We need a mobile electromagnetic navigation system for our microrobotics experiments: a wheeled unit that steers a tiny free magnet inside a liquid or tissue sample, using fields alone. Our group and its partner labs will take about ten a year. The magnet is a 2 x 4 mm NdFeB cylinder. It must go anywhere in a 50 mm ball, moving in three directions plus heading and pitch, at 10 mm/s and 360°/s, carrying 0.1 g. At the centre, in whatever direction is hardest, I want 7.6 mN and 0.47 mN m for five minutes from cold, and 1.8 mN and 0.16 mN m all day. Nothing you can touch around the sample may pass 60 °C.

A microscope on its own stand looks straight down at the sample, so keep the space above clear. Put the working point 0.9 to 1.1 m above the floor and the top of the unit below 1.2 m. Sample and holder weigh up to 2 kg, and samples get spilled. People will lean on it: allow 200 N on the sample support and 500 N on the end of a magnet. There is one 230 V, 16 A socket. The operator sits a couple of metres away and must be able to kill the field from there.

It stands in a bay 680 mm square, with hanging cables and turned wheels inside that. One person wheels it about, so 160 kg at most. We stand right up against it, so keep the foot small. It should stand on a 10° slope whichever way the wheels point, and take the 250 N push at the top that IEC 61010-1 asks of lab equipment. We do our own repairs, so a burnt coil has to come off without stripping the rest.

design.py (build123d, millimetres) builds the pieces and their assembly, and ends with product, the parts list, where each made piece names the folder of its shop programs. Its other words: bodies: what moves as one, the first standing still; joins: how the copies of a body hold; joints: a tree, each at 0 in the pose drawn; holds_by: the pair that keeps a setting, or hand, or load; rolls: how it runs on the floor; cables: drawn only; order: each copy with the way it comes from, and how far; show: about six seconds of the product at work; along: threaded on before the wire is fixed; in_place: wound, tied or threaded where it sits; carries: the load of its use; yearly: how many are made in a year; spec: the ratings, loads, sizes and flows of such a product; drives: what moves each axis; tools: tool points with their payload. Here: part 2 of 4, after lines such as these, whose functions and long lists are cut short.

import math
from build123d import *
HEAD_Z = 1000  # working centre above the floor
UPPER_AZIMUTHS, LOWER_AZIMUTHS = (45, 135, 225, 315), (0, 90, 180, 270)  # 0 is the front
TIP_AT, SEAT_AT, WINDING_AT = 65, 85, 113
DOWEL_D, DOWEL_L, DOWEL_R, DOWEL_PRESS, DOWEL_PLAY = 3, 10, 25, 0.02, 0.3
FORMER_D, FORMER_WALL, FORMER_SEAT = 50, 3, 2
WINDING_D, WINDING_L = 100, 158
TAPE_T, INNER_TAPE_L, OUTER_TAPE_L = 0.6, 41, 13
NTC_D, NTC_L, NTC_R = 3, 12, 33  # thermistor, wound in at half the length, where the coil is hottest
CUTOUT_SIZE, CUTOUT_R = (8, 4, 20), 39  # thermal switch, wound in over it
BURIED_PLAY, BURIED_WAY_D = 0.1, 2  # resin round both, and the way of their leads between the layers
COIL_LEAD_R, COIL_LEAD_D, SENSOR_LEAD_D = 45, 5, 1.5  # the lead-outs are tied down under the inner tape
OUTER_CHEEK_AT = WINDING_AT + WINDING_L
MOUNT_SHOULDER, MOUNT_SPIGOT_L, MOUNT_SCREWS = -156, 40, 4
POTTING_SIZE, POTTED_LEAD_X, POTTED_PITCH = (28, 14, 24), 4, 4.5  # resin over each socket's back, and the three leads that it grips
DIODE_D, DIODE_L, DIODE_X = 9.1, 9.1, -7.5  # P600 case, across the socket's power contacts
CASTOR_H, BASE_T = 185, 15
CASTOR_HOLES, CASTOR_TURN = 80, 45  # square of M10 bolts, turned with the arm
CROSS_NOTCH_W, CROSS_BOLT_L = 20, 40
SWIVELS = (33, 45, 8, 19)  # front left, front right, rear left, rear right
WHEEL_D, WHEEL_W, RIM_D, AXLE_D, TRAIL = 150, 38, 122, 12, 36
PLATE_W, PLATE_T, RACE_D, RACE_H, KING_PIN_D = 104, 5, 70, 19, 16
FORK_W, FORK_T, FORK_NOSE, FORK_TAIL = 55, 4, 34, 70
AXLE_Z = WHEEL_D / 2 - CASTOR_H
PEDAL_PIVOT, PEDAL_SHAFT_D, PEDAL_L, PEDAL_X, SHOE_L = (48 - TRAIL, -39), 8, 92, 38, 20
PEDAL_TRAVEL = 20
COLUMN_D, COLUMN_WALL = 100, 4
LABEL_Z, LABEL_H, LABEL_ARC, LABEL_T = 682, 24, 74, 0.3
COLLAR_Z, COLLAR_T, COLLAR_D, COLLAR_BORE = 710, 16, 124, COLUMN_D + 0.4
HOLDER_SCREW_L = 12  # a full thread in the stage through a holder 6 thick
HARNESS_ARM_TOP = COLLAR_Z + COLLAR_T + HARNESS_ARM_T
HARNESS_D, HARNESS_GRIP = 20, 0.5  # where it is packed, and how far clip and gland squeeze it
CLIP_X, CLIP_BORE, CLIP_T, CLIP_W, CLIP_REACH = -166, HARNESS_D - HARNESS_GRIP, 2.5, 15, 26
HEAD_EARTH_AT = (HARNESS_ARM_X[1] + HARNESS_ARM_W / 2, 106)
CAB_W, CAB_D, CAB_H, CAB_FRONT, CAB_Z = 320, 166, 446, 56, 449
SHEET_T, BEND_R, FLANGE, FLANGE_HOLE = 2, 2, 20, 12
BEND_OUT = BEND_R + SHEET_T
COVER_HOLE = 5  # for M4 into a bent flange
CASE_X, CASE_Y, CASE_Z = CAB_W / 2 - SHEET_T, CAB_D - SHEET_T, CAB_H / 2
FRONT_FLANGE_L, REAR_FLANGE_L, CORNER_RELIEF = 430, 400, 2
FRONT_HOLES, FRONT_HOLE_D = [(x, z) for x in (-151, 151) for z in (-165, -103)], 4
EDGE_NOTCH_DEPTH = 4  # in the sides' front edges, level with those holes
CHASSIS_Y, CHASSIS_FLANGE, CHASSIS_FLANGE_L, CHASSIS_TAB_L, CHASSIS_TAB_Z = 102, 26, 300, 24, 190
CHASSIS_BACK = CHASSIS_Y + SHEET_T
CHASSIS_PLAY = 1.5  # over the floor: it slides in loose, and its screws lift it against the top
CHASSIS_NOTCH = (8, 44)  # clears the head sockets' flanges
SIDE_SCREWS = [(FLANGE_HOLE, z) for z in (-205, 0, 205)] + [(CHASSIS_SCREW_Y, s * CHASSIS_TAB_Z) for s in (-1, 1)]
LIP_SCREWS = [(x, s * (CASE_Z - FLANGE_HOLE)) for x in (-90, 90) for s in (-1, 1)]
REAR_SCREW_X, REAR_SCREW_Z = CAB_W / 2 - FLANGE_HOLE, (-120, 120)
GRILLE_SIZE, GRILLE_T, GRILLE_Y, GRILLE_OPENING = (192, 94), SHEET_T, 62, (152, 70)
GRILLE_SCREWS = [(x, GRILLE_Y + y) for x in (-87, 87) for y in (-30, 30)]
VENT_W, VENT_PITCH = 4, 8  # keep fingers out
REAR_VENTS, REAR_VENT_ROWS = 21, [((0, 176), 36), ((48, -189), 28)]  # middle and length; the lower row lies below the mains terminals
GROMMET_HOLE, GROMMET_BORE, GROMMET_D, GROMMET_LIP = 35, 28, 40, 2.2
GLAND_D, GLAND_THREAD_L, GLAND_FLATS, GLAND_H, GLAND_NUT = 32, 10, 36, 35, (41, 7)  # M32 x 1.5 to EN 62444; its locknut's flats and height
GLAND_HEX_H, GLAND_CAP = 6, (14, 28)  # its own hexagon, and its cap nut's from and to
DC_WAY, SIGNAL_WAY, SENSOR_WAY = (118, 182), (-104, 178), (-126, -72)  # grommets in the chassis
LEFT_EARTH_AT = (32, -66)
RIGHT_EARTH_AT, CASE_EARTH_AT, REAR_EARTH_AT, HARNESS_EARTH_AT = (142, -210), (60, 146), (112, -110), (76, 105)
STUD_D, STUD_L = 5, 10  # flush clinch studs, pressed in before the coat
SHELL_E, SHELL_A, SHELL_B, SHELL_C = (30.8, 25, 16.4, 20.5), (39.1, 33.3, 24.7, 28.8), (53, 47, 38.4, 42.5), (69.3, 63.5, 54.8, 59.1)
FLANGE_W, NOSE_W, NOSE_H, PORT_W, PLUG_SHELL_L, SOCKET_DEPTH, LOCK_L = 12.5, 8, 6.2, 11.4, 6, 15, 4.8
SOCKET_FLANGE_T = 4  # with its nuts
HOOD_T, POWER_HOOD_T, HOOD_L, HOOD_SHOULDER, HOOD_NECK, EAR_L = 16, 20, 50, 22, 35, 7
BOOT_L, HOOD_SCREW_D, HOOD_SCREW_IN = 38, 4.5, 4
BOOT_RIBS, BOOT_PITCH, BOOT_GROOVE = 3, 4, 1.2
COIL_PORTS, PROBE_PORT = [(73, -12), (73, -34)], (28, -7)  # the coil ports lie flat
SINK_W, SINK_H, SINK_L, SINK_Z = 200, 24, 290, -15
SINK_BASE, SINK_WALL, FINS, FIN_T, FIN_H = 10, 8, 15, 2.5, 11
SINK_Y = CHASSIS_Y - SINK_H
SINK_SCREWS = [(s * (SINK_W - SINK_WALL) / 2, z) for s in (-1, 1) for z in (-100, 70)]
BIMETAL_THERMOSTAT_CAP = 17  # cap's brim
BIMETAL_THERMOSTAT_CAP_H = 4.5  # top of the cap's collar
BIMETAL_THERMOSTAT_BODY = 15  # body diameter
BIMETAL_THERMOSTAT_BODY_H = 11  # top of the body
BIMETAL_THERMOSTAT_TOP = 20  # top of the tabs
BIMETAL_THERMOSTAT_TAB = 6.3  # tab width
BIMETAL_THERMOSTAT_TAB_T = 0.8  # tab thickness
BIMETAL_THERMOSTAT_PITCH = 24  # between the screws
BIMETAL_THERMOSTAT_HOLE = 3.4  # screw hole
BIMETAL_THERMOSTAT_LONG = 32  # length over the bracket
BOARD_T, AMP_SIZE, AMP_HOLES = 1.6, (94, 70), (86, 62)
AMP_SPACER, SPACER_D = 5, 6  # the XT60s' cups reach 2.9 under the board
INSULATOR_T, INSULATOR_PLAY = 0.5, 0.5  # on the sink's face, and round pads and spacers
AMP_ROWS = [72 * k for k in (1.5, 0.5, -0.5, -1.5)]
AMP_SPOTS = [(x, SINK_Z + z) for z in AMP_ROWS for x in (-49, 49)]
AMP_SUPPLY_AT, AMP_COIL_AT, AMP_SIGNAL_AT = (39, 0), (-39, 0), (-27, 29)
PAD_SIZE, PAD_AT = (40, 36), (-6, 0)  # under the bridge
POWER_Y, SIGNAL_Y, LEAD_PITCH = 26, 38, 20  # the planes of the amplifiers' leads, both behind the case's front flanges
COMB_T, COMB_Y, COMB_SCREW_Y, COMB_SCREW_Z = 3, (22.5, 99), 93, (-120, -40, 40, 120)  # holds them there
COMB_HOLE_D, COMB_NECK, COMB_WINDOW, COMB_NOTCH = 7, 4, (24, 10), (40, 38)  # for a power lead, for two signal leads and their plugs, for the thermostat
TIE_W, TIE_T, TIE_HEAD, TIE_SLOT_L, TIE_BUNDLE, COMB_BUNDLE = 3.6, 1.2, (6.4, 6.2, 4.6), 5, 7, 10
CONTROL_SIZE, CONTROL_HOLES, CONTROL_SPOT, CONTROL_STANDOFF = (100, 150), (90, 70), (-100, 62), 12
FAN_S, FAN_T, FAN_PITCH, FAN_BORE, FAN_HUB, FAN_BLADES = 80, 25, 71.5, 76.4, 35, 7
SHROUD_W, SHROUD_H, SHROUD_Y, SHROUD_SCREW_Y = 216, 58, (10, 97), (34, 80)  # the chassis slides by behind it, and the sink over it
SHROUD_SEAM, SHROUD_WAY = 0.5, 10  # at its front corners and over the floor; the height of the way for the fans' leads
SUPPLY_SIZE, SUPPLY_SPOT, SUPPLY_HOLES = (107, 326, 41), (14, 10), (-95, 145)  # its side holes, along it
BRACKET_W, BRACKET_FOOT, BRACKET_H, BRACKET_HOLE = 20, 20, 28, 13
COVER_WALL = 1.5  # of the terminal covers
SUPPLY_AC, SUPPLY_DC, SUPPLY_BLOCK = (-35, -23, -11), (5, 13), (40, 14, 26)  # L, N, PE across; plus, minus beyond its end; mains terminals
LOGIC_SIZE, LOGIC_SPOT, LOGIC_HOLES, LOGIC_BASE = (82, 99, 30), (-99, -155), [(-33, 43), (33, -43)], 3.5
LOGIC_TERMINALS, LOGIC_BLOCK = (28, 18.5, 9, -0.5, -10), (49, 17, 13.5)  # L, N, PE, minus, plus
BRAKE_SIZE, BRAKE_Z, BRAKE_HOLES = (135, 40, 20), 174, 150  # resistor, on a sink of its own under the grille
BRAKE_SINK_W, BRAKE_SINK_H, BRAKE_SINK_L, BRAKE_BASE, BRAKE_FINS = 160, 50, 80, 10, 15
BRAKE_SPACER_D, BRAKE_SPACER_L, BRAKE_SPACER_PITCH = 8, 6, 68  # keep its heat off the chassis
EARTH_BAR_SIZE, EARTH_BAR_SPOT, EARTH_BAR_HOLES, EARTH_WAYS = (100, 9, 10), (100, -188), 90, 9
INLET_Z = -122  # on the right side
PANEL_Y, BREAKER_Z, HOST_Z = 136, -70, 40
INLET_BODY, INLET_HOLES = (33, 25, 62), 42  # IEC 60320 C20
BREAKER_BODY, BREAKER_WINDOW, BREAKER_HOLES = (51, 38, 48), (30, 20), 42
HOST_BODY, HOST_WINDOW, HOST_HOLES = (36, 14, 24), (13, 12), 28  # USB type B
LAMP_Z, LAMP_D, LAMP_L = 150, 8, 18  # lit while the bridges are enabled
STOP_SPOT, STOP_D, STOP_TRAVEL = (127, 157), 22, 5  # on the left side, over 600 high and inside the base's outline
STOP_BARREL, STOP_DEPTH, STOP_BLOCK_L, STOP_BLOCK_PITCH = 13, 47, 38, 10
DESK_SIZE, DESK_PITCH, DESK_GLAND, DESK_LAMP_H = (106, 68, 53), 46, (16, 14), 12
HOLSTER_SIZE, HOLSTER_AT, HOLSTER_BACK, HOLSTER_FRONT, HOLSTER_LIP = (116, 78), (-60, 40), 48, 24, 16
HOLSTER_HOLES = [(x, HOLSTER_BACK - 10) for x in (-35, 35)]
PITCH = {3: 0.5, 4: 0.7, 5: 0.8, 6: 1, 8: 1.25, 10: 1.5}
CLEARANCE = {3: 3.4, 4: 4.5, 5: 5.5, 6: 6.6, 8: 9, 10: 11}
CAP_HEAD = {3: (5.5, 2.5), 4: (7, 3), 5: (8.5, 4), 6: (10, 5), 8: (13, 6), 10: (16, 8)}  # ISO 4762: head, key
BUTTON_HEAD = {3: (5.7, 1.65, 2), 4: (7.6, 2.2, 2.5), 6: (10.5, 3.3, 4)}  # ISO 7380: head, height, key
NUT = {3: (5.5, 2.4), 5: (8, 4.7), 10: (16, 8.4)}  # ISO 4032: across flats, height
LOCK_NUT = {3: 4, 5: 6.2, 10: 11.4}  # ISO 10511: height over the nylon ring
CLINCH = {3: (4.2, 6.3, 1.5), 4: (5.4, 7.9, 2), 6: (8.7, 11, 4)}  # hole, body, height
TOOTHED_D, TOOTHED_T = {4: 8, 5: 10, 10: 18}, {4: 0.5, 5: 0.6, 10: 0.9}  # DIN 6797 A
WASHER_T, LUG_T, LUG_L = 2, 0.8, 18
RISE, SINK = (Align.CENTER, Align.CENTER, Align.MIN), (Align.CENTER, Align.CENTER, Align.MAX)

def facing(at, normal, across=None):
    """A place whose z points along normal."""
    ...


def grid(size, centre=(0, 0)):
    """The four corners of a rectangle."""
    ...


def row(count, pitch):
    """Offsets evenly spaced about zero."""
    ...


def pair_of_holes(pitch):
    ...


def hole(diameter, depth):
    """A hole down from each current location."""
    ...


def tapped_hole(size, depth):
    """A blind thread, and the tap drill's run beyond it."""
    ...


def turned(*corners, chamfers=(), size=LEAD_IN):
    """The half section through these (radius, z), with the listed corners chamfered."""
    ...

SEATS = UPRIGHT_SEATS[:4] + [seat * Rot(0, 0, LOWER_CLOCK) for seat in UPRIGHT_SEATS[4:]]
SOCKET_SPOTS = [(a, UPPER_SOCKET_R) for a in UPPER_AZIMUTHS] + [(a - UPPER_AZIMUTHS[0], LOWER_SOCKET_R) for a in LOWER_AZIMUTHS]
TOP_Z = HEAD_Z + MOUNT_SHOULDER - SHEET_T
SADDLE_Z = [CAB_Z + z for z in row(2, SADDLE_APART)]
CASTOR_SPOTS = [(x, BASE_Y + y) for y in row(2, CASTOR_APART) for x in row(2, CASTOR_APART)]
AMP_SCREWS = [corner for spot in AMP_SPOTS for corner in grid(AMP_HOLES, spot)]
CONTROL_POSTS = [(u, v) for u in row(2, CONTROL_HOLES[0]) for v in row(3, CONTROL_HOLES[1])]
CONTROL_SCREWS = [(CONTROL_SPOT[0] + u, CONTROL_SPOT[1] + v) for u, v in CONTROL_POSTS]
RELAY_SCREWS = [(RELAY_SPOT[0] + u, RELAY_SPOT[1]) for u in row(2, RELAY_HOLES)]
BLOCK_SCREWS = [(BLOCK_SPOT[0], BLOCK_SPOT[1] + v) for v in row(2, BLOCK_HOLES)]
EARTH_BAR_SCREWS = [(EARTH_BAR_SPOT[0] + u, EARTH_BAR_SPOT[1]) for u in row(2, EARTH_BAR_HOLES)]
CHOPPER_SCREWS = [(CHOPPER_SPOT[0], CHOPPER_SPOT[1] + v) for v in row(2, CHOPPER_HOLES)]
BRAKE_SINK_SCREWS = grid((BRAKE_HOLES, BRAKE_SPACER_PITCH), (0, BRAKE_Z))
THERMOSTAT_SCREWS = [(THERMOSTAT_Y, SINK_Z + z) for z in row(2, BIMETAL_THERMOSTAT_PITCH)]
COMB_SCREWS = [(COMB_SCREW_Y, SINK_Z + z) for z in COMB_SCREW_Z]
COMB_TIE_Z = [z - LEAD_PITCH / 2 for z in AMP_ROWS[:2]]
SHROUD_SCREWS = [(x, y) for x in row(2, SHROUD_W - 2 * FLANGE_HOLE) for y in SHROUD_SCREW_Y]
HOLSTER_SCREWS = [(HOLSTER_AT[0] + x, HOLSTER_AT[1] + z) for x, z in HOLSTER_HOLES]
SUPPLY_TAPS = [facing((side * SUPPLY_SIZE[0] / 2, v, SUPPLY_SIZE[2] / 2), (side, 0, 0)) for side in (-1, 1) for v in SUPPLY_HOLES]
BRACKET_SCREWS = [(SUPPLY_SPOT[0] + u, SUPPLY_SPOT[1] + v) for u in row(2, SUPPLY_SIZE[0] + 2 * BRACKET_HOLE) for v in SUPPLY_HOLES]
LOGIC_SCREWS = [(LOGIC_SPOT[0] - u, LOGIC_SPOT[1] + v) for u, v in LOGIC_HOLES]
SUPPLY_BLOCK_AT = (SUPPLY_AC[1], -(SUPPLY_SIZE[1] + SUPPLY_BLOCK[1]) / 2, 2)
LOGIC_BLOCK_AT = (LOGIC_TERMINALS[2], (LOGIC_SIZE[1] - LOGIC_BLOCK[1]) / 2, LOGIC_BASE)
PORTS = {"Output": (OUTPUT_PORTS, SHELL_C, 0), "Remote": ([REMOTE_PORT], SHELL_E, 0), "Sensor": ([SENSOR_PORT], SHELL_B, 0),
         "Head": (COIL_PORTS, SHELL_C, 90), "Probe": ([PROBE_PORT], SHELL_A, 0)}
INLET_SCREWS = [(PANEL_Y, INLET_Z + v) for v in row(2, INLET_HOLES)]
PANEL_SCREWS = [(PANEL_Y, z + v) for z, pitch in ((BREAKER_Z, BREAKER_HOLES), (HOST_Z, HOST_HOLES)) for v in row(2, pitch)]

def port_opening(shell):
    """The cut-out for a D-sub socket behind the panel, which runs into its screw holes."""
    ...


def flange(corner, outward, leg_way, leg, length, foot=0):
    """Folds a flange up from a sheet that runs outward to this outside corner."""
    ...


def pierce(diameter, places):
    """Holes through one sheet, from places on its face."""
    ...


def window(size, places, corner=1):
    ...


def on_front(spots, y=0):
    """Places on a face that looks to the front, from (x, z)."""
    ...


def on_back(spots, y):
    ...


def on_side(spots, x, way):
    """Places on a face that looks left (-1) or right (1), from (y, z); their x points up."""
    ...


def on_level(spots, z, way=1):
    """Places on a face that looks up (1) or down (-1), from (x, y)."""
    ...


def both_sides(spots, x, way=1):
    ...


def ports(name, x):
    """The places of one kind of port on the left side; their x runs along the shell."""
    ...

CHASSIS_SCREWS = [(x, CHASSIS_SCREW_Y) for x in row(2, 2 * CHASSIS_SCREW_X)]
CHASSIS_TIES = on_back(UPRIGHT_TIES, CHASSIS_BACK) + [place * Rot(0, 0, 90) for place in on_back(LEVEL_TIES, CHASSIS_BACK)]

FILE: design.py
def side_sheet(side):
    """What both sides share: the sheet, its rear flange and its screw holes."""
    with BuildSketch(mode=Mode.PRIVATE) as outline:
        RectangleRounded(CASE_Y - BEND_OUT, CAB_H, BEND_OUT, align=(Align.MIN, Align.CENTER))
    extrude(Plane.YZ.offset(side * CASE_X) * outline.sketch, amount=side * SHEET_T)
    flange((side * CAB_W / 2, CASE_Y, 0), (0, 1, 0), (-side, 0, 0), FLANGE, REAR_FLANGE_L)
    pierce(COVER_HOLE, on_side(SIDE_SCREWS, side * CAB_W / 2, side))
    window((FRONT_HOLE_D, 2 * EDGE_NOTCH_DEPTH), on_side([(0, z) for _, z in FRONT_HOLES[:2]], side * CAB_W / 2, side))
    pierce(CLINCH[4][0], on_back([(side * REAR_SCREW_X, z) for z in REAR_SCREW_Z], CASE_Y))


def make_left_side():
    with BuildPart() as panel:
        side_sheet(-1)
        for name, (_, shell, _) in PORTS.items():
            for place in ports(name, -CAB_W / 2):
                extrude(place * port_opening(shell), amount=-SHEET_T, mode=Mode.SUBTRACT)
        pierce(STOP_D + 0.3, on_side([STOP_SPOT], -CAB_W / 2, -1))
        pierce(CLEARANCE[5], on_side([LEFT_EARTH_AT], -CAB_W / 2, -1))
        pierce(STUD_D, on_side([HARNESS_EARTH_AT], -CAB_W / 2, -1))
    return panel.part


def make_right_side():
    with BuildPart() as panel:
        side_sheet(1)
        for z, size in ((INLET_Z, INLET_BODY), (BREAKER_Z, BREAKER_WINDOW), (HOST_Z, HOST_WINDOW)):
            window((size[0] + 1, size[1] + 1), on_side([(PANEL_Y, z)], CAB_W / 2, 1))
        pierce(CLEARANCE[3], on_side(INLET_SCREWS + PANEL_SCREWS, CAB_W / 2, 1))
        pierce(LAMP_D + 0.3, on_side([(PANEL_Y, LAMP_Z)], CAB_W / 2, 1))
        pierce(STUD_D, on_side([RIGHT_EARTH_AT], CAB_W / 2, 1))
    return panel.part


REAR_SCREWS = LIP_SCREWS + [(x, z) for x in row(2, 2 * REAR_SCREW_X) for z in REAR_SCREW_Z]


def make_rear_cover():
    with BuildPart() as cover:
        with BuildSketch():
            RectangleRounded(CAB_W, CAB_H, BEND_OUT)
            for (x, z), length in REAR_VENT_ROWS:
                with Locations(*[(x + u, z) for u in row(REAR_VENTS, VENT_PITCH)]):
                    SlotOverall(length, VENT_W, rotation=90, mode=Mode.SUBTRACT)
            with Locations(*REAR_SCREWS):
                Circle(COVER_HOLE / 2, mode=Mode.SUBTRACT)
            with Locations(REAR_EARTH_AT):
                Circle(STUD_D / 2, mode=Mode.SUBTRACT)
            with Locations(*HOLSTER_SCREWS):
                Circle(CLINCH[4][0] / 2, mode=Mode.SUBTRACT)
        extrude(amount=SHEET_T)
    return cover.part


def make_holster():
    """A tray for the desk stop; the origin lies under its middle."""
    (width, depth), corners = HOLSTER_SIZE, 2 * (BEND_OUT + CORNER_RELIEF)
    with BuildPart() as holster:
        Box(width - corners, depth - corners, SHEET_T, align=RISE)
        for side, leg in ((-1, HOLSTER_BACK), (1, HOLSTER_FRONT)):
            flange((0, side * depth / 2, 0), (0, side, 0), (0, 0, 1), leg, width - corners, foot=CORNER_RELIEF)
            flange((side * width / 2, 0, 0), (side, 0, 0), (0, 0, 1), HOLSTER_LIP, depth - corners, foot=CORNER_RELIEF)
        pierce(COVER_HOLE, on_front(HOLSTER_HOLES, -depth / 2))
    return holster.part


def make_chassis():
    """The wall between the amplifiers in front and the mains parts behind."""
    top = CASE_Z - SHEET_T
    bottom = CHASSIS_PLAY - top
    with BuildPart() as chassis:
        with Locations((0, CHASSIS_Y + SHEET_T / 2, (top + bottom) / 2)):
            Box(2 * (CASE_X - BEND_OUT), SHEET_T, top - bottom - 2 * BEND_OUT)
        for side, end in ((-1, bottom), (1, top)):
            flange((0, CHASSIS_Y, end), (0, 0, side), (0, 1, 0), CHASSIS_FLANGE, CHASSIS_FLANGE_L)
            for z in row(2, 2 * CHASSIS_TAB_Z):
                flange((side * CASE_X, CHASSIS_Y, z), (side, 0, 0), (0, 1, 0), CHASSIS_FLANGE, CHASSIS_TAB_L)
            pierce(CLINCH[4][0], on_side(SIDE_SCREWS[3:], side * CASE_X, side))
        pierce(CLINCH[4][0], on_level(CHASSIS_SCREWS, top))
        window(CHASSIS_NOTCH, on_front([(BEND_OUT - CASE_X, (COIL_PORTS[0][1] + COIL_PORTS[1][1]) / 2)], CHASSIS_Y))
        pierce(GROMMET_HOLE, on_front([DC_WAY, SIGNAL_WAY, SENSOR_WAY], CHASSIS_Y))
        pierce(CLEARANCE[4], on_front(SINK_SCREWS + BRAKE_SINK_SCREWS, CHASSIS_Y))
        window((SHEET_T, TIE_SLOT_L), [tie * Pos(u, 0) for tie in CHASSIS_TIES for u in row(2, TIE_BUNDLE + SHEET_T)], 0.5)
        pierce(CLINCH[4][0], on_front(RELAY_SCREWS + BLOCK_SCREWS + CHOPPER_SCREWS + BRACKET_SCREWS + EARTH_BAR_SCREWS, CHASSIS_Y))
        pierce(CLINCH[3][0], on_front(CONTROL_SCREWS + LOGIC_SCREWS, CHASSIS_Y))
    return chassis.part


def make_fan_shroud():
    """A hood over both fans, which the chassis closes behind, with a mouth under the heat sink's fins; the origin lies on the case's floor."""
    (front, back), corner = SHROUD_Y, BEND_OUT + CORNER_RELIEF
    depth, middle = back - front - corner, (front + corner + back) / 2
    with BuildPart() as shroud:
        with BuildSketch(Plane.XY.offset(SHROUD_H)):
            with Locations((0, middle)):
                Rectangle(SHROUD_W - 2 * corner, depth)
            with Locations((0, SINK_Y + SINK_BASE)):
                RectangleRounded(SINK_W - 2 * SINK_WALL, SINK_H, BEND_R, align=(Align.CENTER, Align.MIN), mode=Mode.SUBTRACT)
        extrude(amount=-SHEET_T)
        flange((0, front, SHROUD_H), (0, -1, 0), (0, 0, -1), corner, SHROUD_W - 2 * corner, foot=CORNER_RELIEF)
        with Locations((0, front, SHROUD_SEAM)):
            Box(SHROUD_W, SHEET_T, SHROUD_H - corner - SHROUD_SEAM, align=(Align.CENTER, Align.MIN, Align.MIN))
        for side in (-1, 1):
            flange((side * SHROUD_W / 2, middle, SHROUD_H), (side, 0, 0), (0, 0, -1), SHROUD_H - BEND_OUT, depth, foot=CORNER_RELIEF)
            flange((side * SHROUD_W / 2, middle, 0), (0, 0, -1), (-side, 0, 0), FLANGE, depth)
            with Locations((side * (SHROUD_W - SHEET_T) / 2, front + SHEET_T + SHROUD_SEAM, SHROUD_WAY)):
                Box(SHEET_T, corner, SHROUD_H - corner - SHROUD_WAY, align=(Align.CENTER, Align.MIN, Align.MIN))
        pierce(CLINCH[4][0], on_level(SHROUD_SCREWS, SHEET_T))
    return shroud.part


def make_supply_bracket():
    """An angle; the origin lies on the chassis, at the supply's side."""
    with BuildPart() as bracket:
        with Locations((BEND_OUT, 0, 0)):
            Box(BRACKET_FOOT - BEND_OUT, BRACKET_W, SHEET_T, align=(Align.MIN, Align.CENTER, Align.MIN))
        flange((0, 0, 0), (-1, 0, 0), (0, 0, 1), BRACKET_H, BRACKET_W)
        pierce(COVER_HOLE, on_level([(BRACKET_HOLE, 0)], SHEET_T) + on_side([(0, SUPPLY_SIZE[2] / 2)], SHEET_T, 1))
    return bracket.part


def make_grille():
    with BuildPart() as grille:
        with BuildSketch():
            RectangleRounded(*GRILLE_SIZE, BEND_R)
            with GridLocations(VENT_PITCH, 0, GRILLE_OPENING[0] // VENT_PITCH, 1):
                SlotOverall(GRILLE_OPENING[1] - VENT_W, VENT_W, rotation=90, mode=Mode.SUBTRACT)
            with Locations(*[(x, y - GRILLE_Y) for x, y in GRILLE_SCREWS]):
                Circle(CLEARANCE[4] / 2, mode=Mode.SUBTRACT)
        extrude(amount=GRILLE_T)
    return grille.part


def sink_section(width, height, base, wall, fins, fin_h):
    """An extruded profile: its flat face lies on y = 0, and the chassis closes the fins into a duct."""
    with BuildSketch(mode=Mode.PRIVATE) as section:
        Rectangle(width, base, align=(Align.CENTER, Align.MIN))
        with GridLocations(width - wall, 0, 2, 1):
            Rectangle(wall, height, align=(Align.CENTER, Align.MIN))
        with GridLocations((width - 2 * wall + FIN_T) / (fins + 1), 0, fins, 1):
            Rectangle(FIN_T, base + fin_h, align=(Align.CENTER, Align.MIN))
    return section.sketch


SINK_PROFILE = (SINK_W, SINK_H, SINK_BASE, SINK_WALL, FINS, FIN_H)
BRAKE_PROFILE = (BRAKE_SINK_W, BRAKE_SINK_H, BRAKE_BASE, BRAKE_SINK_W - BRAKE_HOLES, BRAKE_FINS, BRAKE_SINK_H - BRAKE_BASE)
SINK_TAPS = [(on_front([(x, z - SINK_Z) for x, z in AMP_SCREWS]), 3, 7), (on_back([(x, z - SINK_Z) for x, z in SINK_SCREWS], SINK_H), 4, 10)]  # places, thread, depth
WALL_TAPS = [(both_sides([(y - SINK_Y, z - SINK_Z) for y, z in COMB_SCREWS], SINK_W / 2), 4), (on_side([(y - SINK_Y, z - SINK_Z) for y, z in THERMOSTAT_SCREWS], SINK_W / 2, 1), 3)]
BRAKE_TAPS = (on_front(pair_of_holes(BRAKE_HOLES)) + on_back(grid((BRAKE_HOLES, BRAKE_SPACER_PITCH)), BRAKE_SINK_H), 4, 10)


def make_heat_sink():
    with BuildPart() as sink:
        extrude(sink_section(*SINK_PROFILE), amount=SINK_L / 2, both=True)
        for places, size, depth in SINK_TAPS:
            with Locations(*places):
                tapped_hole(size, depth)
        for places, size in WALL_TAPS:
            with Locations(*places):
                hole(size, SINK_WALL)
    return sink.part


def make_brake_sink():
    places, size, depth = BRAKE_TAPS
    with BuildPart() as sink:
        extrude(sink_section(*BRAKE_PROFILE), amount=BRAKE_SINK_L / 2, both=True)
        with Locations(*places):
            tapped_hole(size, depth)
    return sink.part


def make_sink_insulator():
    """Covers the earthed sink under all of the boards' through-hole terminals."""
    with BuildPart() as insulator:
        with BuildSketch():
            RectangleRounded(SINK_W, SINK_L, BEND_R)
            with Locations(*[(x + PAD_AT[0], z + PAD_AT[1] - SINK_Z) for x, z in AMP_SPOTS]):
                RectangleRounded(*[size + 2 * INSULATOR_PLAY for size in PAD_SIZE], INSULATOR_PLAY, mode=Mode.SUBTRACT)
            with Locations(*[(x, z - SINK_Z) for x, z in AMP_SCREWS]):
                Circle(SPACER_D / 2 + INSULATOR_PLAY, mode=Mode.SUBTRACT)
        extrude(amount=INSULATOR_T)
    return insulator.part


def make_lead_comb():
    """Stands on a wall of the heat sink, and the power leads snap into its front edge. Its x runs up on the right and down on the left; its screws lie on y = 0."""
    front, back, power, signal = [COMB_SCREW_Y - y for y in (*COMB_Y, POWER_Y, SIGNAL_Y)]
    with BuildPart() as comb:
        with BuildSketch():
            with Locations((0, back)):
                RectangleRounded(SINK_L, front - back, COMB_T, align=(Align.CENTER, Align.MIN))
                RectangleRounded(*COMB_NOTCH, COMB_T, mode=Mode.SUBTRACT)
            with Locations(*[(z + step, power - (COMB_HOLE_D - COIL_LEAD_D) / 2) for z in AMP_ROWS for step in (0, LEAD_PITCH)]):
                Circle(COMB_HOLE_D / 2, mode=Mode.SUBTRACT)
                Rectangle(COMB_NECK, COMB_HOLE_D, align=(Align.CENTER, Align.MIN), mode=Mode.SUBTRACT)
            with Locations(*[(-z - AMP_SIGNAL_AT[1], signal) for z in AMP_ROWS]):
                SlotOverall(*COMB_WINDOW, mode=Mode.SUBTRACT)
            with Locations(*[(-z, signal + v) for z in COMB_TIE_Z for v in row(2, COMB_BUNDLE + COMB_T)]):
                RectangleRounded(TIE_SLOT_L, COMB_T, 0.5, mode=Mode.SUBTRACT)
            with Locations(*[(z, 0) for z in COMB_SCREW_Z]):
                Circle(CLEARANCE[4] / 2, mode=Mode.SUBTRACT)
        extrude(amount=COMB_T)
    return comb.part


def bare_board(size, holes):
    with BuildPart() as board:
        with BuildSketch():
            Rectangle(*size)
            with Locations(*holes):
                Circle(3.2 / 2, mode=Mode.SUBTRACT)
        extrude(amount=BOARD_T)
    return board.part


def make_amplifier_board():
    """One full bridge, 48 V and 20 A, with its current sense, a current limit and a short-circuit trip of its own."""
    return bare_board(AMP_SIZE, grid(AMP_HOLES))


def make_control_board():
    """Closes the eight current loops, reads the windings' temperatures and the rail, and carries the stop chain and its watchdog."""
    return bare_board(CONTROL_SIZE, CONTROL_POSTS)


# ---------------------------------------------------------------- bought: fasteners

def key_socket(across_flats, top, depth):
    with BuildSketch(mode=Mode.PRIVATE) as section:
        RegularPolygon(across_flats / 2, 6, major_radius=False)
    extrude(Pos(0, 0, top) * section.sketch, amount=-depth, mode=Mode.SUBTRACT)


def make_cap_screw(size, length):
    head, key = CAP_HEAD[size]
    with BuildPart() as screw:
        revolve(turned((0, -length), (size / 2, -length), (size / 2, 0), (head / 2, 0), (head / 2, size), (0, size), chamfers=(1, 4), size=0.4 * PITCH[size]))
        key_socket(key, size, 0.55 * size)
    return screw.part


def make_button_screw(size, length):
    head, height, key = BUTTON_HEAD[size]
    with BuildPart() as screw:
        revolve(turned((0, -length), (size / 2, -length), (size / 2, 0), (head / 2, 0), (head / 2, 0.2 * height), (0.4 * head, 0.7 * height), (0.65 * key, height), (0, height)))
        key_socket(key, height, 0.6 * height)
    return screw.part


def make_low_head_bolt():
    with BuildPart() as bolt:
        revolve(turned((0, -CROSS_BOLT_L), (5, -CROSS_BOLT_L), (5, 0), (9.5, 0), (9.5, 2), (0, 2), chamfers=(1, 4)))
        key_socket(5, 2, 4)
    return bolt.part


def make_thumb_screw():
    with BuildPart() as screw:
        revolve(turned((0, -HOLDER_SCREW_L), (2.5, -HOLDER_SCREW_L), (2.5, 0), (10, 0), (10, 4), (0, 4), chamfers=(1, 3, 4)))
    return screw.part


def make_jack_screw():
    length = HOOD_SHOULDER + 3
    with BuildPart() as screw:
        revolve(turned((0, -length), (1.5, -length), (1.5, 0), (2, 0), (2, 8), (3, 8), (3, 22), (0, 22), chamfers=(6,)))
    return screw.part


def make_nut(size, locking=False):
    across_flats, height = NUT[size]
    with BuildPart() as nut:
        with BuildSketch():
            RegularPolygon(across_flats / 2, 6, major_radius=False)
            Circle(size / 2, mode=Mode.SUBTRACT)
        extrude(amount=height)
        if locking:
            revolve(turned((size / 2, height), (0.46 * across_flats, height), (0.4 * across_flats, LOCK_NUT[size]), (size / 2, LOCK_NUT[size])))
    return nut.part


def make_clinch_nut(size):
    shank, body, height = CLINCH[size]
    with BuildPart() as nut:
        revolve(turned((size / 2, -0.9), (shank / 2, -0.9), (shank / 2, 0), (body / 2, 0), (body / 2, height), (size / 2, height)))
    return nut.part


def make_sleeve(outside, bore, length):
    """Washers, spacers, clinch standoffs and wraps of tape."""
    with BuildPart() as sleeve:
        revolve(turned((bore / 2, 0), (outside / 2, 0), (outside / 2, length), (bore / 2, length)))
    return sleeve.part


def make_toothed_washer(size):
    with BuildPart() as washer:
        with BuildSketch():
            Circle(TOOTHED_D[size] / 2)
            Circle(size / 2 + 0.15, mode=Mode.SUBTRACT)
            with PolarLocations(TOOTHED_D[size] / 2, 9):
                Rectangle(0.5 * size, 0.2 * size, mode=Mode.SUBTRACT)
        extrude(amount=TOOTHED_T[size])
    return washer.part

def make_pin(diameter, length):
    """Dowels, thermistors, diodes and the steered magnet."""
    with BuildPart() as pin:
        revolve(turned((0, 0), (diameter / 2, 0), (diameter / 2, length), (0, length), chamfers=(1, 2), size=0.1 * diameter))
    return pin.part


def make_stud(diameter, length):
    """Earth studs and guide pins; the flush head lies on z = 0."""
    with BuildPart() as stud:
        revolve(turned((0, 0), (diameter / 2, 0), (diameter / 2, length), (0, length), chamfers=(2,)))
    return stud.part


def make_screw_lock():
    with BuildPart() as lock:
        with BuildSketch():
            RegularPolygon(5.5 / 2, 6, major_radius=False, rotation=30)
        extrude(amount=LOCK_L)
        Cylinder(1.5, 6, align=SINK)
        with Locations((0, 0, LOCK_L)):
            hole(3, 3.5)
    return lock.part


def make_lug(size):
    """A crimped ring terminal; the wire leaves along +x."""
    with BuildPart() as lug:
        with BuildSketch():
            Circle(size / 2 + 2.25)
            Rectangle(LUG_L, 4, align=(Align.MIN, Align.CENTER))
            Circle(size / 2 + 0.2, mode=Mode.SUBTRACT)
        extrude(amount=LUG_T)
        with Locations((LUG_L, 0, 0)):
            Box(7, 4, 4, align=(Align.MAX, Align.CENTER, Align.MIN))
    return lug.part


def make_grommet():
    top, bottom, groove = GROMMET_LIP, -SHEET_T - GROMMET_LIP, GROMMET_HOLE / 2
    with BuildPart() as grommet:
        revolve(turned((GROMMET_BORE / 2, top), (GROMMET_D / 2, top), (GROMMET_D / 2, 0), (groove, 0), (groove, -SHEET_T), (GROMMET_D / 2, -SHEET_T),
                       (GROMMET_D / 2, bottom), (GROMMET_BORE / 2, bottom), chamfers=(0, 1, 6, 7), size=0.8))
    return grommet.part


def hexagon(across_flats, bottom, top):
    with BuildSketch(mode=Mode.PRIVATE) as section:
        RegularPolygon(across_flats / 2, 6, major_radius=False)
    extrude(Pos(0, 0, bottom) * section.sketch, amount=top - bottom)


def make_gland():
    """Drawn tight on the harness; its shoulder lies on z = 0."""
    with BuildPart() as gland:
        revolve(turned((0, -GLAND_THREAD_L), (GLAND_D / 2, -GLAND_THREAD_L), (GLAND_D / 2, GLAND_H), (0, GLAND_H), chamfers=(1,)))
        fillet(gland.edges().group_by(Axis.Z)[-1], (GLAND_D - HARNESS_D) / 3)
        hexagon(GLAND_FLATS, 0, GLAND_HEX_H)
        hexagon(GLAND_FLATS, *GLAND_CAP)
        with Locations((0, 0, GLAND_H)):
            hole(HARNESS_D + 2, GLAND_H + GLAND_THREAD_L)
        with BuildSketch(Plane.XY.offset(GLAND_CAP[0])):  # the seal
            Circle(HARNESS_D / 2 + 2)
            Circle((HARNESS_D - HARNESS_GRIP) / 2, mode=Mode.SUBTRACT)
        extrude(amount=GLAND_CAP[1] - GLAND_CAP[0])
    return gland.part


def make_gland_nut():
    across_flats, height = GLAND_NUT
    with BuildPart() as nut:
        hexagon(across_flats, 0, height)
        with Locations((0, 0, height)):
            hole(GLAND_D, height)
    return nut.part


def make_cable_tie(bundle, wall):
    """Round a bundle that lies along y on z = 0, and through two slots in the wall under it."""
    with BuildPart() as tie:
        for more, mode in ((TIE_T, Mode.ADD), (0, Mode.SUBTRACT)):
            with BuildSketch(Plane.XZ):
                with Locations((0, bundle / 2)):
                    Circle(bundle / 2 + more)
                    Rectangle(bundle + 2 * more, bundle / 2 + wall + more, align=(Align.CENTER, Align.MAX))
            extrude(amount=TIE_W / 2, both=True, mode=mode)
        with Locations((0, 0, bundle + TIE_T / 4)):
            Box(*TIE_HEAD, align=RISE)
    return tie.part


def make_harness_clip():
    """A lined P-clip; the origin lies under its loop."""
    outside = CLIP_BORE / 2 + CLIP_T
    with BuildPart() as clip:
        with BuildSketch(Plane.XZ):
            Rectangle(CLIP_REACH + CLIP_W / 2, 2, align=Align.MIN)
            with Locations((0, outside + 0.2)):
                Circle(outside)
                Circle(CLIP_BORE / 2, mode=Mode.SUBTRACT)
        extrude(amount=CLIP_W / 2, both=True)
        with Locations((CLIP_REACH, 0, 2)):
            hole(CLEARANCE[6], 2)
    return clip.part


def make_label():
    with BuildPart() as label:
        with BuildSketch(Plane.YZ):
            with Locations((-COLUMN_D / 2, 0)):
                Rectangle(LABEL_T, LABEL_H, align=(Align.MAX, Align.CENTER))
        revolve(revolution_arc=LABEL_ARC)
    return label.part


# ---------------------------------------------------------------- bought: wire and castors

def make_winding():
    """630 turns of 2.36 wire in ten layers: 0.58 ohm, 12600 ampere-turns and 232 W at 20 A."""
    with BuildPart() as winding:
        revolve(turned((FORMER_D / 2, 0), (WINDING_D / 2, 0), (WINDING_D / 2, WINDING_L), (FORMER_D / 2, WINDING_L)))
        with Locations((0, -NTC_R, WINDING_L / 2)):
            Cylinder((NTC_D + BURIED_PLAY) / 2, NTC_L, mode=Mode.SUBTRACT)
        with Locations((0, -CUTOUT_R, WINDING_L / 2)):
            Box(*[size + BURIED_PLAY for size in CUTOUT_SIZE], mode=Mode.SUBTRACT)
        with Locations(*[(0, -radius, WINDING_L / 2) for radius in (NTC_R, CUTOUT_R)]):
            hole(BURIED_WAY_D, WINDING_L / 2)
    return winding.part


def make_thermal_switch():
    with BuildPart() as switch:
        with BuildSketch():
            RectangleRounded(*CUTOUT_SIZE[:2], 1)
        extrude(amount=CUTOUT_SIZE[2])
    return switch.part


def make_castor_plate():
    """A castor's origin is the top of its plate, on the swivel axis; the wheel trails toward -y."""
    race, crown = -PLATE_T - RACE_H / 2 + 0.2, -PLATE_T - RACE_H - FORK_T - 0.2
    with BuildPart() as plate:
        with BuildSketch():
            RectangleRounded(PLATE_W, PLATE_W, (PLATE_W - CASTOR_HOLES) / 2)
            with GridLocations(CASTOR_HOLES, CASTOR_HOLES, 2, 2):
                Circle(CLEARANCE[10] / 2, mode=Mode.SUBTRACT)
        extrude(amount=-PLATE_T)
        revolve(turned((0, -PLATE_T), (RACE_D / 2 - 6, -PLATE_T), (RACE_D / 2, race), (KING_PIN_D / 2, race), (KING_PIN_D / 2, crown),
                       (KING_PIN_D - 4, crown), (KING_PIN_D - 6, crown - 2), (0, crown - 2)))
    return plate.part


def make_castor_fork():
    crown, axle = -PLATE_T - RACE_H, (-TRAIL, AXLE_Z)
    with BuildPart() as fork:
        with BuildSketch(Plane.YZ):  # a leg from the side
            with BuildLine():
                Polyline((FORK_NOSE, crown - 30), (FORK_NOSE, crown), (-FORK_TAIL, crown), (-TRAIL - 1.5 * AXLE_D, AXLE_Z))
                RadiusArc((-TRAIL - 1.5 * AXLE_D, AXLE_Z), (-TRAIL + AXLE_D, AXLE_Z - AXLE_D), -1.5 * AXLE_D)
                Line((-TRAIL + AXLE_D, AXLE_Z - AXLE_D), (FORK_NOSE, crown - 30))
            make_face()
        extrude(amount=FORK_W / 2, both=True)
        with BuildSketch(Plane.XZ):  # crown and legs are one bent sheet
            with Locations((0, crown - CASTOR_H)):
                RectangleRounded(FORK_W, 2 * CASTOR_H, 2 * FORK_T)
                RectangleRounded(FORK_W - 2 * FORK_T, 2 * (CASTOR_H - FORK_T), FORK_T, mode=Mode.SUBTRACT)
        extrude(amount=WHEEL_D, both=True, mode=Mode.INTERSECT)
        with Locations((0, 0, crown)):
            Cone(RACE_D / 2 - 3, RACE_D / 2, RACE_H / 2, align=RISE)
            Cylinder(KING_PIN_D / 2 + 0.1, 2 * RACE_H, mode=Mode.SUBTRACT)
        with BuildSketch(Plane.YZ):
            with Locations(axle):
                Circle(AXLE_D / 2)
        extrude(amount=FORK_W / 2 + AXLE_D, both=True)
        for side in (-1, 1):  # the axle's head and nut
            with BuildSketch(Plane.YZ.offset(side * FORK_W / 2)):
                with Locations(axle):
                    RegularPolygon(0.75 * AXLE_D, 6, major_radius=False)
            extrude(amount=side * 0.7 * AXLE_D)
        with Locations(facing((FORK_W / 2, *PEDAL_PIVOT), (1, 0, 0))):
            hole(PEDAL_SHAFT_D + 0.2, FORK_W)
    return fork.part


def make_wheel_centre():
    bore, hub, rim = AXLE_D / 2 + 0.1, FORK_W / 2 - FORK_T - 0.3, WHEEL_W / 2
    half = [(bore, hub), (20, hub), (24, rim), (30, 7), (RIM_D / 2 - 12, 7), (RIM_D / 2 - 4, rim), (RIM_D / 2, rim)]
    with BuildPart() as centre:
        revolve(turned(*half, *[(r, -z) for r, z in reversed(half)]))
        fillet(centre.edges().filter_by(GeomType.CIRCLE).filter_by_position(Axis.Z, -WHEEL_W / 4, WHEEL_W / 4), WHEEL_W / 4)  # the dish is blended into hub and rim
    return centre.part


def make_wheel_tread():
    with BuildPart() as tread:
        Cylinder(WHEEL_D / 2, WHEEL_W)
        fillet(tread.edges().filter_by(GeomType.CIRCLE), WHEEL_W / 5)
        Cylinder(RIM_D / 2, WHEEL_W, mode=Mode.SUBTRACT)
    return tread.part


def make_pedal(side):
    """A cross shaft with a shoe, and a lever on the outer side; drawn released, about the shaft."""
    with BuildPart() as pedal:
        Cylinder(PEDAL_SHAFT_D / 2, 2 * PEDAL_X, rotation=(0, 90, 0))
        with BuildSketch(Plane.YZ):
            with Locations(Rot(0, 0, -PEDAL_TRAVEL) * Pos(-SHOE_L / 2, 0)):
                SlotCenterToCenter(SHOE_L, 3)
        extrude(amount=FORK_W / 2 - FORK_T - 0.5, both=True)
        with BuildSketch(Plane.YZ.offset(side * PEDAL_X)):
            with Locations((-PEDAL_L / 2, 0)):
                SlotCenterToCenter(PEDAL_L, PEDAL_SHAFT_D + 1)
        extrude(amount=side * FORK_T)
        with Locations((side * (PEDAL_X + 20), 4 - PEDAL_L, 0)):
            Box(36, 16, FORK_T)
    return pedal.part


# ---------------------------------------------------------------- bought: plugs and electrics

def make_socket(shell):
    """Its flange lies on the panel's inner face at z = 0."""
    length, pitch, nose, _ = shell
    with BuildPart() as socket:
        Box(length, FLANGE_W, SOCKET_FLANGE_T, align=SINK)
        Box(nose, NOSE_W + 2, SOCKET_DEPTH, align=SINK)
        with BuildSketch():
            RectangleRounded(nose, NOSE_W, 2.5)
        extrude(amount=NOSE_H)
        with GridLocations(pitch, 0, 2, 1):
            hole(3, SOCKET_FLANGE_T)
    return socket.part


def make_potting():
    """Cast over a magnet socket's back, its diode and the ends of its leads; the origin is the socket's."""
    top = -SOCKET_FLANGE_T - POTTING_SIZE[2]
    with BuildPart() as potting:
        with BuildSketch(Plane.XY.offset(top)):
            RectangleRounded(*POTTING_SIZE[:2], 1)
        extrude(amount=POTTING_SIZE[2])
        Box(SHELL_A[2], NOSE_W + 2, SOCKET_DEPTH, align=SINK, mode=Mode.SUBTRACT)
        with Locations((DIODE_X, 0, -SOCKET_DEPTH)):
            hole(DIODE_D + BURIED_PLAY, DIODE_L)
        for side, diameter in ((-1, SENSOR_LEAD_D), (0, COIL_LEAD_D), (1, SENSOR_LEAD_D)):
            with Locations((POTTED_LEAD_X + side * POTTED_PITCH, 0, -SOCKET_DEPTH)):
                hole(diameter + BURIED_PLAY, POTTING_SIZE[2])
    return potting.part


def make_plug(shell, boot=0, reach=HOOD_L, screwed=True):
    """Its hood lies on the screw locks at z = 0. With a boot it is shouldered for long screws; without, square with short ears. A metal hood is screwed together; a moulded boot is ribbed."""
    length, pitch, nose, _ = shell
    thick, square = POWER_HOOD_T if shell == SHELL_C else HOOD_T, pitch - 7
    heads = [(x, z) for x in row(2, square - 2 * HOOD_SCREW_IN) for z in ([HOOD_SHOULDER / 2] if boot else [EAR_L, reach - HOOD_SCREW_IN])]
    with BuildPart() as plug:
        with BuildSketch():
            RectangleRounded(length, thick, 2)
        extrude(amount=HOOD_SHOULDER if boot else EAR_L)
        with BuildSketch(Plane.XZ):
            if boot:
                Polygon((pitch / 2 - 4, 0), (pitch / 2 - 4, HOOD_SHOULDER), (boot / 2 + 1, HOOD_NECK), (-boot / 2 - 1, HOOD_NECK), (4 - pitch / 2, HOOD_SHOULDER), (4 - pitch / 2, 0), align=None)
            else:
                RectangleRounded(square, reach, 2, align=(Align.CENTER, Align.MIN))
        extrude(amount=thick / 2, both=True)
        if boot:
            Cylinder(boot / 2, reach, align=RISE)
        if boot and not screwed:
            with BuildSketch(Plane.XZ):
                with Locations(*[(boot / 2, (HOOD_NECK + reach) / 2 + z) for z in row(BOOT_RIBS, BOOT_PITCH)]):
                    Rectangle(2 * BOOT_GROOVE, BOOT_GROOVE)
            revolve(mode=Mode.SUBTRACT)
        if screwed:
            with Locations(*on_front(heads, -thick / 2)):
                hole(HOOD_SCREW_D + 1, 1.5)
                Cylinder(HOOD_SCREW_D / 2, 1.5, align=SINK)
                Box(HOOD_SCREW_D, 0.8, 0.8, align=SINK, mode=Mode.SUBTRACT)
        with BuildSketch():
            RectangleRounded(nose + 1.4, NOSE_W + 1.4, 3.2)
            RectangleRounded(nose + 0.2, NOSE_W + 0.2, 2.6, mode=Mode.SUBTRACT)
        extrude(amount=-PLUG_SHELL_L)
        with Locations(*[(x, 0, HOOD_SHOULDER) for x in row(2, pitch)]):
            hole(3.2, HOOD_SHOULDER)
    return plug.part


def make_fan_frame():
    """Its intake lies on z = 0; the motor hangs on struts at the outlet."""
    with BuildPart() as frame:
        with BuildSketch():
            RectangleRounded(FAN_S, FAN_S, 3.5)
            Circle(FAN_BORE / 2, mode=Mode.SUBTRACT)
            with GridLocations(FAN_PITCH, FAN_PITCH, 2, 2):
                Circle(CLEARANCE[4] / 2, mode=Mode.SUBTRACT)
        extrude(amount=FAN_T)
        with BuildSketch(Plane.XY.offset(FAN_T)):
            Circle(FAN_HUB / 2)
            Rectangle(FAN_S, 4)
            Rectangle(4, FAN_S)
        extrude(amount=-3)
    return frame.part


def make_fan_rotor():
    height = FAN_T - 4.4
    with BuildPart() as rotor:
        with Locations((0, 0, 1 + height / 2)):
            Cylinder(FAN_HUB / 2, height)
            with PolarLocations(FAN_HUB / 2 + 7.5, FAN_BLADES):
                Box(21, height, 1.2, rotation=(50, 0, 0))
    return rotor.part


def make_gap_pad():
    with BuildPart() as pad:
        Box(*PAD_SIZE, AMP_SPACER, align=RISE)
    return pad.part


def make_bimetal_thermostat_body():
    with BuildPart() as body:
        with Locations((0, 0, 0.6)):
            Cylinder(BIMETAL_THERMOSTAT_BODY / 2 - 0.5, BIMETAL_THERMOSTAT_BODY_H - 0.6, align=(Align.CENTER, Align.CENTER, Align.MIN))
        with Locations((0, 0, BIMETAL_THERMOSTAT_CAP_H)):
            Cylinder(BIMETAL_THERMOSTAT_BODY / 2, BIMETAL_THERMOSTAT_BODY_H - BIMETAL_THERMOSTAT_CAP_H, align=(Align.CENTER, Align.CENTER, Align.MIN))
        fillet(body.edges().group_by(Axis.Z)[-1], 0.4)
        with Locations((0, 0, BIMETAL_THERMOSTAT_BODY_H)):
            Box(1.6, BIMETAL_THERMOSTAT_BODY - 2, 3, align=(Align.CENTER, Align.CENTER, Align.CENTER))  # the rib between the tabs
    return body.part


def make_bimetal_thermostat_cap():
    with BuildPart() as cap:
        Cylinder(BIMETAL_THERMOSTAT_CAP / 2, 1.5, align=(Align.CENTER, Align.CENTER, Align.MIN))
        fillet(cap.edges().group_by(Axis.Z)[0], 0.5)
        Cylinder(BIMETAL_THERMOSTAT_BODY / 2 - 0.1, BIMETAL_THERMOSTAT_CAP_H, align=(Align.CENTER, Align.CENTER, Align.MIN))  # the collar, crimped on the body
        with Locations((0, 0, 0.6)):
            Cylinder(BIMETAL_THERMOSTAT_BODY / 2 - 0.5, BIMETAL_THERMOSTAT_CAP_H, align=(Align.CENTER, Align.CENTER, Align.MIN), mode=Mode.SUBTRACT)
    return cap.part


def make_bimetal_thermostat_bracket():
    a, b, c = BIMETAL_THERMOSTAT_CAP / 2 + 0.1, BIMETAL_THERMOSTAT_CAP / 2 + 0.3, BIMETAL_THERMOSTAT_LONG / 2
    with BuildPart() as bracket:
        with BuildSketch(Plane.XZ):  # seen from the side: the ring lies on the brim, the ears step down to the surface
            with BuildLine():
                Polyline((-c, 0.1), (-b, 0.1), (-a, 1.5), (a, 1.5), (b, 0.1), (c, 0.1), (c, 0.7), (b + 0.45, 0.7), (a + 0.45, 2.1), (-a - 0.45, 2.1), (-b - 0.45, 0.7), (-c, 0.7), close=True)
            make_face()
        extrude(amount=15, both=True)
        with BuildSketch():
            with BuildSketch(mode=Mode.PRIVATE) as rounds:
                Circle(BIMETAL_THERMOSTAT_CAP / 2 + 1.6)
                with Locations((-BIMETAL_THERMOSTAT_PITCH / 2, 0), (BIMETAL_THERMOSTAT_PITCH / 2, 0)):
                    Circle((BIMETAL_THERMOSTAT_LONG - BIMETAL_THERMOSTAT_PITCH) / 2)
            make_hull(rounds.sketch.edges())
            Circle(BIMETAL_THERMOSTAT_BODY / 2 + 0.1, mode=Mode.SUBTRACT)
            with Locations((-BIMETAL_THERMOSTAT_PITCH / 2, 0), (BIMETAL_THERMOSTAT_PITCH / 2, 0)):
                Circle(BIMETAL_THERMOSTAT_HOLE / 2, mode=Mode.SUBTRACT)
        extrude(amount=5, mode=Mode.INTERSECT)
    return bracket.part


def make_bimetal_thermostat_tabs():
    with BuildPart() as tabs:
        for s in (-1, 1):
            with Locations((s * 3.9, 0, BIMETAL_THERMOSTAT_BODY_H + BIMETAL_THERMOSTAT_TAB_T / 2)):
                Box(5, BIMETAL_THERMOSTAT_TAB, BIMETAL_THERMOSTAT_TAB_T)
            with Locations((s * 3.4, 0, BIMETAL_THERMOSTAT_BODY_H)):
                Cylinder(1.5, 1.5, align=(Align.CENTER, Align.CENTER, Align.MIN))  # rivet
            with Locations((s * (6.4 - BIMETAL_THERMOSTAT_TAB_T / 2), 0, BIMETAL_THERMOSTAT_BODY_H)):
                Box(BIMETAL_THERMOSTAT_TAB_T, BIMETAL_THERMOSTAT_TAB, BIMETAL_THERMOSTAT_TOP - BIMETAL_THERMOSTAT_BODY_H, align=(Align.CENTER, Align.CENTER, Align.MIN))
            with Locations(Location((s * 6, 0, BIMETAL_THERMOSTAT_TOP - 4), (0, 90, 0))):
                Cylinder(0.9, 3, mode=Mode.SUBTRACT)  # the receptacle snaps in this hole
        chamfer(tabs.edges().group_by(Axis.Z)[-1].filter_by(Axis.X), 1)
    return tabs.part


def make_main_supply():
    """Mains terminals at its lower end; output studs and its own fan at the upper."""
    _, length, height = SUPPLY_SIZE
    with BuildPart() as supply:
        Box(*SUPPLY_SIZE, align=RISE)
        with Locations(SUPPLY_BLOCK_AT):
            Box(*SUPPLY_BLOCK, align=RISE)
        with Locations((-30, length / 2, 16)):
            Box(30, 18, 20, align=(Align.CENTER, Align.MIN, Align.MIN))
        with Locations(facing((25, length / 2, height / 2), (0, 1, 0))):
            hole(36, 2)
        with Locations(*SUPPLY_TAPS):
            hole(4, 5)
    return supply.part


def make_logic_supply():
    """Terminals at its upper end; its base has a screw hole beside them and one in the opposite corner."""
    (width, length, height), step = LOGIC_SIZE, LOGIC_BLOCK[1]
    with BuildPart() as supply:
        with Locations((0, -step / 2, 0)):
            Box(width, length - step, height, align=RISE)
        with Locations((0, -step / 2, height)):
            with GridLocations(12, 12, 5, 5):
                hole(6, 1)
        with Locations(LOGIC_HOLES[1]):
            Box(step, step, height, align=RISE, mode=Mode.SUBTRACT)
        Box(width, length, LOGIC_BASE, align=RISE)
        with Locations(LOGIC_BLOCK_AT):
            Box(*LOGIC_BLOCK, align=RISE)
        with Locations(*on_level(LOGIC_HOLES, LOGIC_BASE)):
            hole(CLEARANCE[3], LOGIC_BASE)
    return supply.part


def make_terminal_cover(block):
    """Clips over a supply's terminals, and leaves open only the side on which the wires come in."""
    width, depth, height = block
    with BuildPart() as cover:
        Box(width + 2 * COVER_WALL, depth, height + COVER_WALL, align=RISE)
        Box(*block, align=RISE, mode=Mode.SUBTRACT)
    return cover.part


def make_eared_unit(size, holes):
    """Contactor, distribution block, brake chopper and brake resistor: a case with two screw ears along its x."""
    with BuildPart() as unit:
        Box(*size, align=RISE)
        with BuildSketch():
            SlotCenterToCenter(holes, 11)
            with GridLocations(holes, 0, 2, 1):
                Circle(CLEARANCE[4] / 2, mode=Mode.SUBTRACT)
        extrude(amount=2)
    return unit.part


def make_earth_bar():
    with BuildPart() as bar:
        Box(*EARTH_BAR_SIZE, align=RISE)
        with Locations(*[(x, 0, EARTH_BAR_SIZE[2]) for x in row(2, EARTH_BAR_HOLES)]):
            hole(CLEARANCE[4], EARTH_BAR_SIZE[2])
    return bar.part


def make_inlet():
    """Its flange lies on the panel's outer face at z = 0."""
    with BuildPart() as inlet:
        with BuildSketch():
            RectangleRounded(INLET_HOLES + 10, INLET_BODY[1] + 7, 4)
            with GridLocations(INLET_HOLES, 0, 2, 1):
                Circle(CLEARANCE[3] / 2, mode=Mode.SUBTRACT)
        extrude(amount=2)
        Box(*INLET_BODY, align=SINK)
        with Locations((0, 0, 2)):
            Box(29, 21, 19, align=SINK, mode=Mode.SUBTRACT)
        with Locations((-6.5, -4, -17), (6.5, -4, -17), (0, 4, -17)):
            Box(5, 2, 15, align=RISE)
    return inlet.part


def make_panel_unit(body, face, holes, socket=False):
    """The breaker and the host socket: screwed to the panel's inner face at z = 0, with a rocker or a mouth in its window."""
    with BuildPart() as unit:
        Box(*body, align=SINK)
        Box(*face, SHEET_T + 1, align=RISE)
        if socket:
            with Locations((0, 0, SHEET_T + 1)):
                Box(8.5, 8, 9, align=SINK, mode=Mode.SUBTRACT)
        with GridLocations(holes, 0, 2, 1):
            hole(3, 6)
    return unit.part


def make_lamp():
    """Its bezel lies on the panel at z = 0."""
    with BuildPart() as lamp:
        revolve(turned((0, -LAMP_L), (LAMP_D / 2, -LAMP_L), (LAMP_D / 2, 0), (5, 0), (5, 1.5), (2.5, 1.5), (2.5, 3), (0, 3), chamfers=(1, 4, 6)))
    return lamp.part


def make_lamp_nut():
    with BuildPart() as nut:
        with BuildSketch():
            RegularPolygon(11 / 2, 6, major_radius=False)
            Circle(LAMP_D / 2, mode=Mode.SUBTRACT)
        extrude(amount=2)
    return nut.part


def make_stop_body():
    """Its collar lies on the panel at z = 0."""
    with BuildPart() as body:
        Cylinder(29.5 / 2, 11, align=RISE)
        Cylinder(STOP_D / 2, STOP_BARREL, align=SINK)
        with Locations((0, 0, 11)):
            hole(18.3, STOP_TRAVEL + 1)
    return body.part


def make_stop_contacts():
    """Two contact blocks on a coupling that clips onto the barrel."""
    with BuildPart() as contacts:
        with Locations((0, 0, -STOP_BARREL)):
            Box(29.5, 29.5, 6, align=SINK)
            with GridLocations(0, STOP_BLOCK_PITCH, 1, 2):
                Box(STOP_BLOCK_L, 9.7, STOP_DEPTH - STOP_BARREL, align=SINK)
    return contacts.part


def make_stop_head():
    with BuildPart() as head:
        with Locations((0, 0, 20)):
            Cylinder(20, 19, align=RISE)
        fillet(head.edges().group_by(Axis.Z)[-1], 9)
        with Locations((0, 0, 10.2)):
            Cylinder(9, 10, align=RISE)
    return head.part


def make_desk_box():
    """It stands on z = 0, with the stop's collar on its lid and a gland at one end."""
    (length, width, height), (gland_d, gland_l) = DESK_SIZE, DESK_GLAND
    with BuildPart() as box:
        with BuildSketch():
            RectangleRounded(length, width, 6)
        extrude(amount=height)
        fillet(box.edges().group_by(Axis.Z)[-1], 3)
        with Locations(facing((length / 2, 0, height / 2), (1, 0, 0))):
            Cylinder(gland_d / 2, gland_l, align=RISE)
        with Locations((-DESK_PITCH / 2, 0, height)):
            Cylinder(29.5 / 2, 11, align=RISE)
            with Locations((0, 0, 11)):
                hole(18.3, STOP_TRAVEL + 1)
    return box.part


def make_desk_lamp():
    with BuildPart() as lamp:
        Cylinder(29.5 / 2, DESK_LAMP_H, align=RISE)
        fillet(lamp.edges().group_by(Axis.Z)[-1], DESK_LAMP_H / 2)
    return lamp.part


# ---------------------------------------------------------------- places

HEAD, CABINET = Pos(0, 0, HEAD_Z), Pos(0, CAB_FRONT, CAB_Z)
MAGNETS = [HEAD * seat for seat in SEATS]
FORKS = [Pos(x, y, CASTOR_H) * Rot(0, 0, turn) for (x, y), turn in zip(CASTOR_SPOTS, SWIVELS)]
WHEELS = [fork * Pos(0, -TRAIL, AXLE_Z) * Rot(0, 90, 0) for fork in FORKS]
PLATES = [Pos(x, y, CASTOR_H) * Rot(0, 0, CASTOR_TURN) for x, y in CASTOR_SPOTS]
SADDLES = [Pos(0, 0, z) for z in SADDLE_Z]
COLLAR_TOP = COLLAR_Z + COLLAR_T
AMP_FACE = SINK_Y - AMP_SPACER - BOARD_T
CONTROL_Y = CHASSIS_Y + CONTROL_STANDOFF
FLOOR_Z = -CASE_Z + SHEET_T
PLUG_X = -CAB_W / 2 - LOCK_L
EARTH_STUDS = [Pos(*HEAD_EARTH_AT, HARNESS_ARM_TOP), CABINET * on_side([LEFT_EARTH_AT], -CASE_X, 1)[0] * Rot(0, 0, -90), CABINET * on_side([RIGHT_EARTH_AT], CASE_X, -1)[0],
               CABINET * on_level([CASE_EARTH_AT], FLOOR_Z)[0], CABINET * on_front([REAR_EARTH_AT], CASE_Y)[0] * Rot(0, 0, 90),
               CABINET * on_side([HARNESS_EARTH_AT], -CASE_X, 1)[0]]
OVER_LUG = Pos(0, 0, TOOTHED_T[5] + LUG_T)
SOCKET_PLATE = Pos(0, 0, TOP_Z) * Rot(0, 0, UPPER_AZIMUTHS[0])
MAGNET_SOCKETS = [HEAD * Rot(0, 0, azimuth) * Pos(0, -radius, MOUNT_SHOULDER) * Rot(180, 0, 0) for azimuth, radius in SOCKET_SPOTS]
MAGNET_PLUGS = [socket * Pos(0, 0, SHEET_T + LOCK_L) for socket in MAGNET_SOCKETS]
MAIN_SUPPLY, LOGIC_SUPPLY = [CABINET * place for place in on_back([SUPPLY_SPOT, LOGIC_SPOT], CHASSIS_BACK)]
STOP_BUTTON = CABINET * on_side([STOP_SPOT], -CAB_W / 2, -1)[0]
HOLSTER = CABINET * Pos(HOLSTER_AT[0], CAB_D + HOLSTER_SIZE[1] / 2, HOLSTER_AT[1])
DESK_STOP = HOLSTER * Pos(0, 0, SHEET_T)
LEFT_COMB, RIGHT_COMB = both_sides([(COMB_SCREW_Y, SINK_Z)], SINK_W / 2)


def along_magnets(distance, offset=0):
    return [magnet * Pos(0, -offset, distance) for magnet in MAGNETS]


def in_cabinet(*groups):
    return [CABINET * place for group in groups for place in group]


def at_ears(places, shell, height=0):
    """The two screw places of each D-sub."""
    return [place * Pos(u, 0, height) for place in places for u in row(2, shell[1])]


def port_screws(names, x):
    return in_cabinet(*[at_ears(ports(name, x), PORTS[name][1]) for name in names])


PLACES = {
    "Hub": [HEAD],
    "Core": along_magnets(TIP_AT),
    "Dowel": along_magnets(SEAT_AT - DOWEL_L / 2 - 1, -DOWEL_R),
    "Inner cheek": along_magnets(SEAT_AT),
    "Former": along_magnets(WINDING_AT - FORMER_SEAT),
    "Coil winding": along_magnets(WINDING_AT),
    "Thermistor": along_magnets(WINDING_AT + (WINDING_L - NTC_L) / 2, NTC_R),
    "Thermal switch": along_magnets(WINDING_AT + (WINDING_L - CUTOUT_SIZE[2]) / 2, CUTOUT_R),
    "Inner tape": along_magnets(WINDING_AT),
    "Outer tape": along_magnets(OUTER_CHEEK_AT - OUTER_TAPE_L),
    "Outer cheek": along_magnets(OUTER_CHEEK_AT),
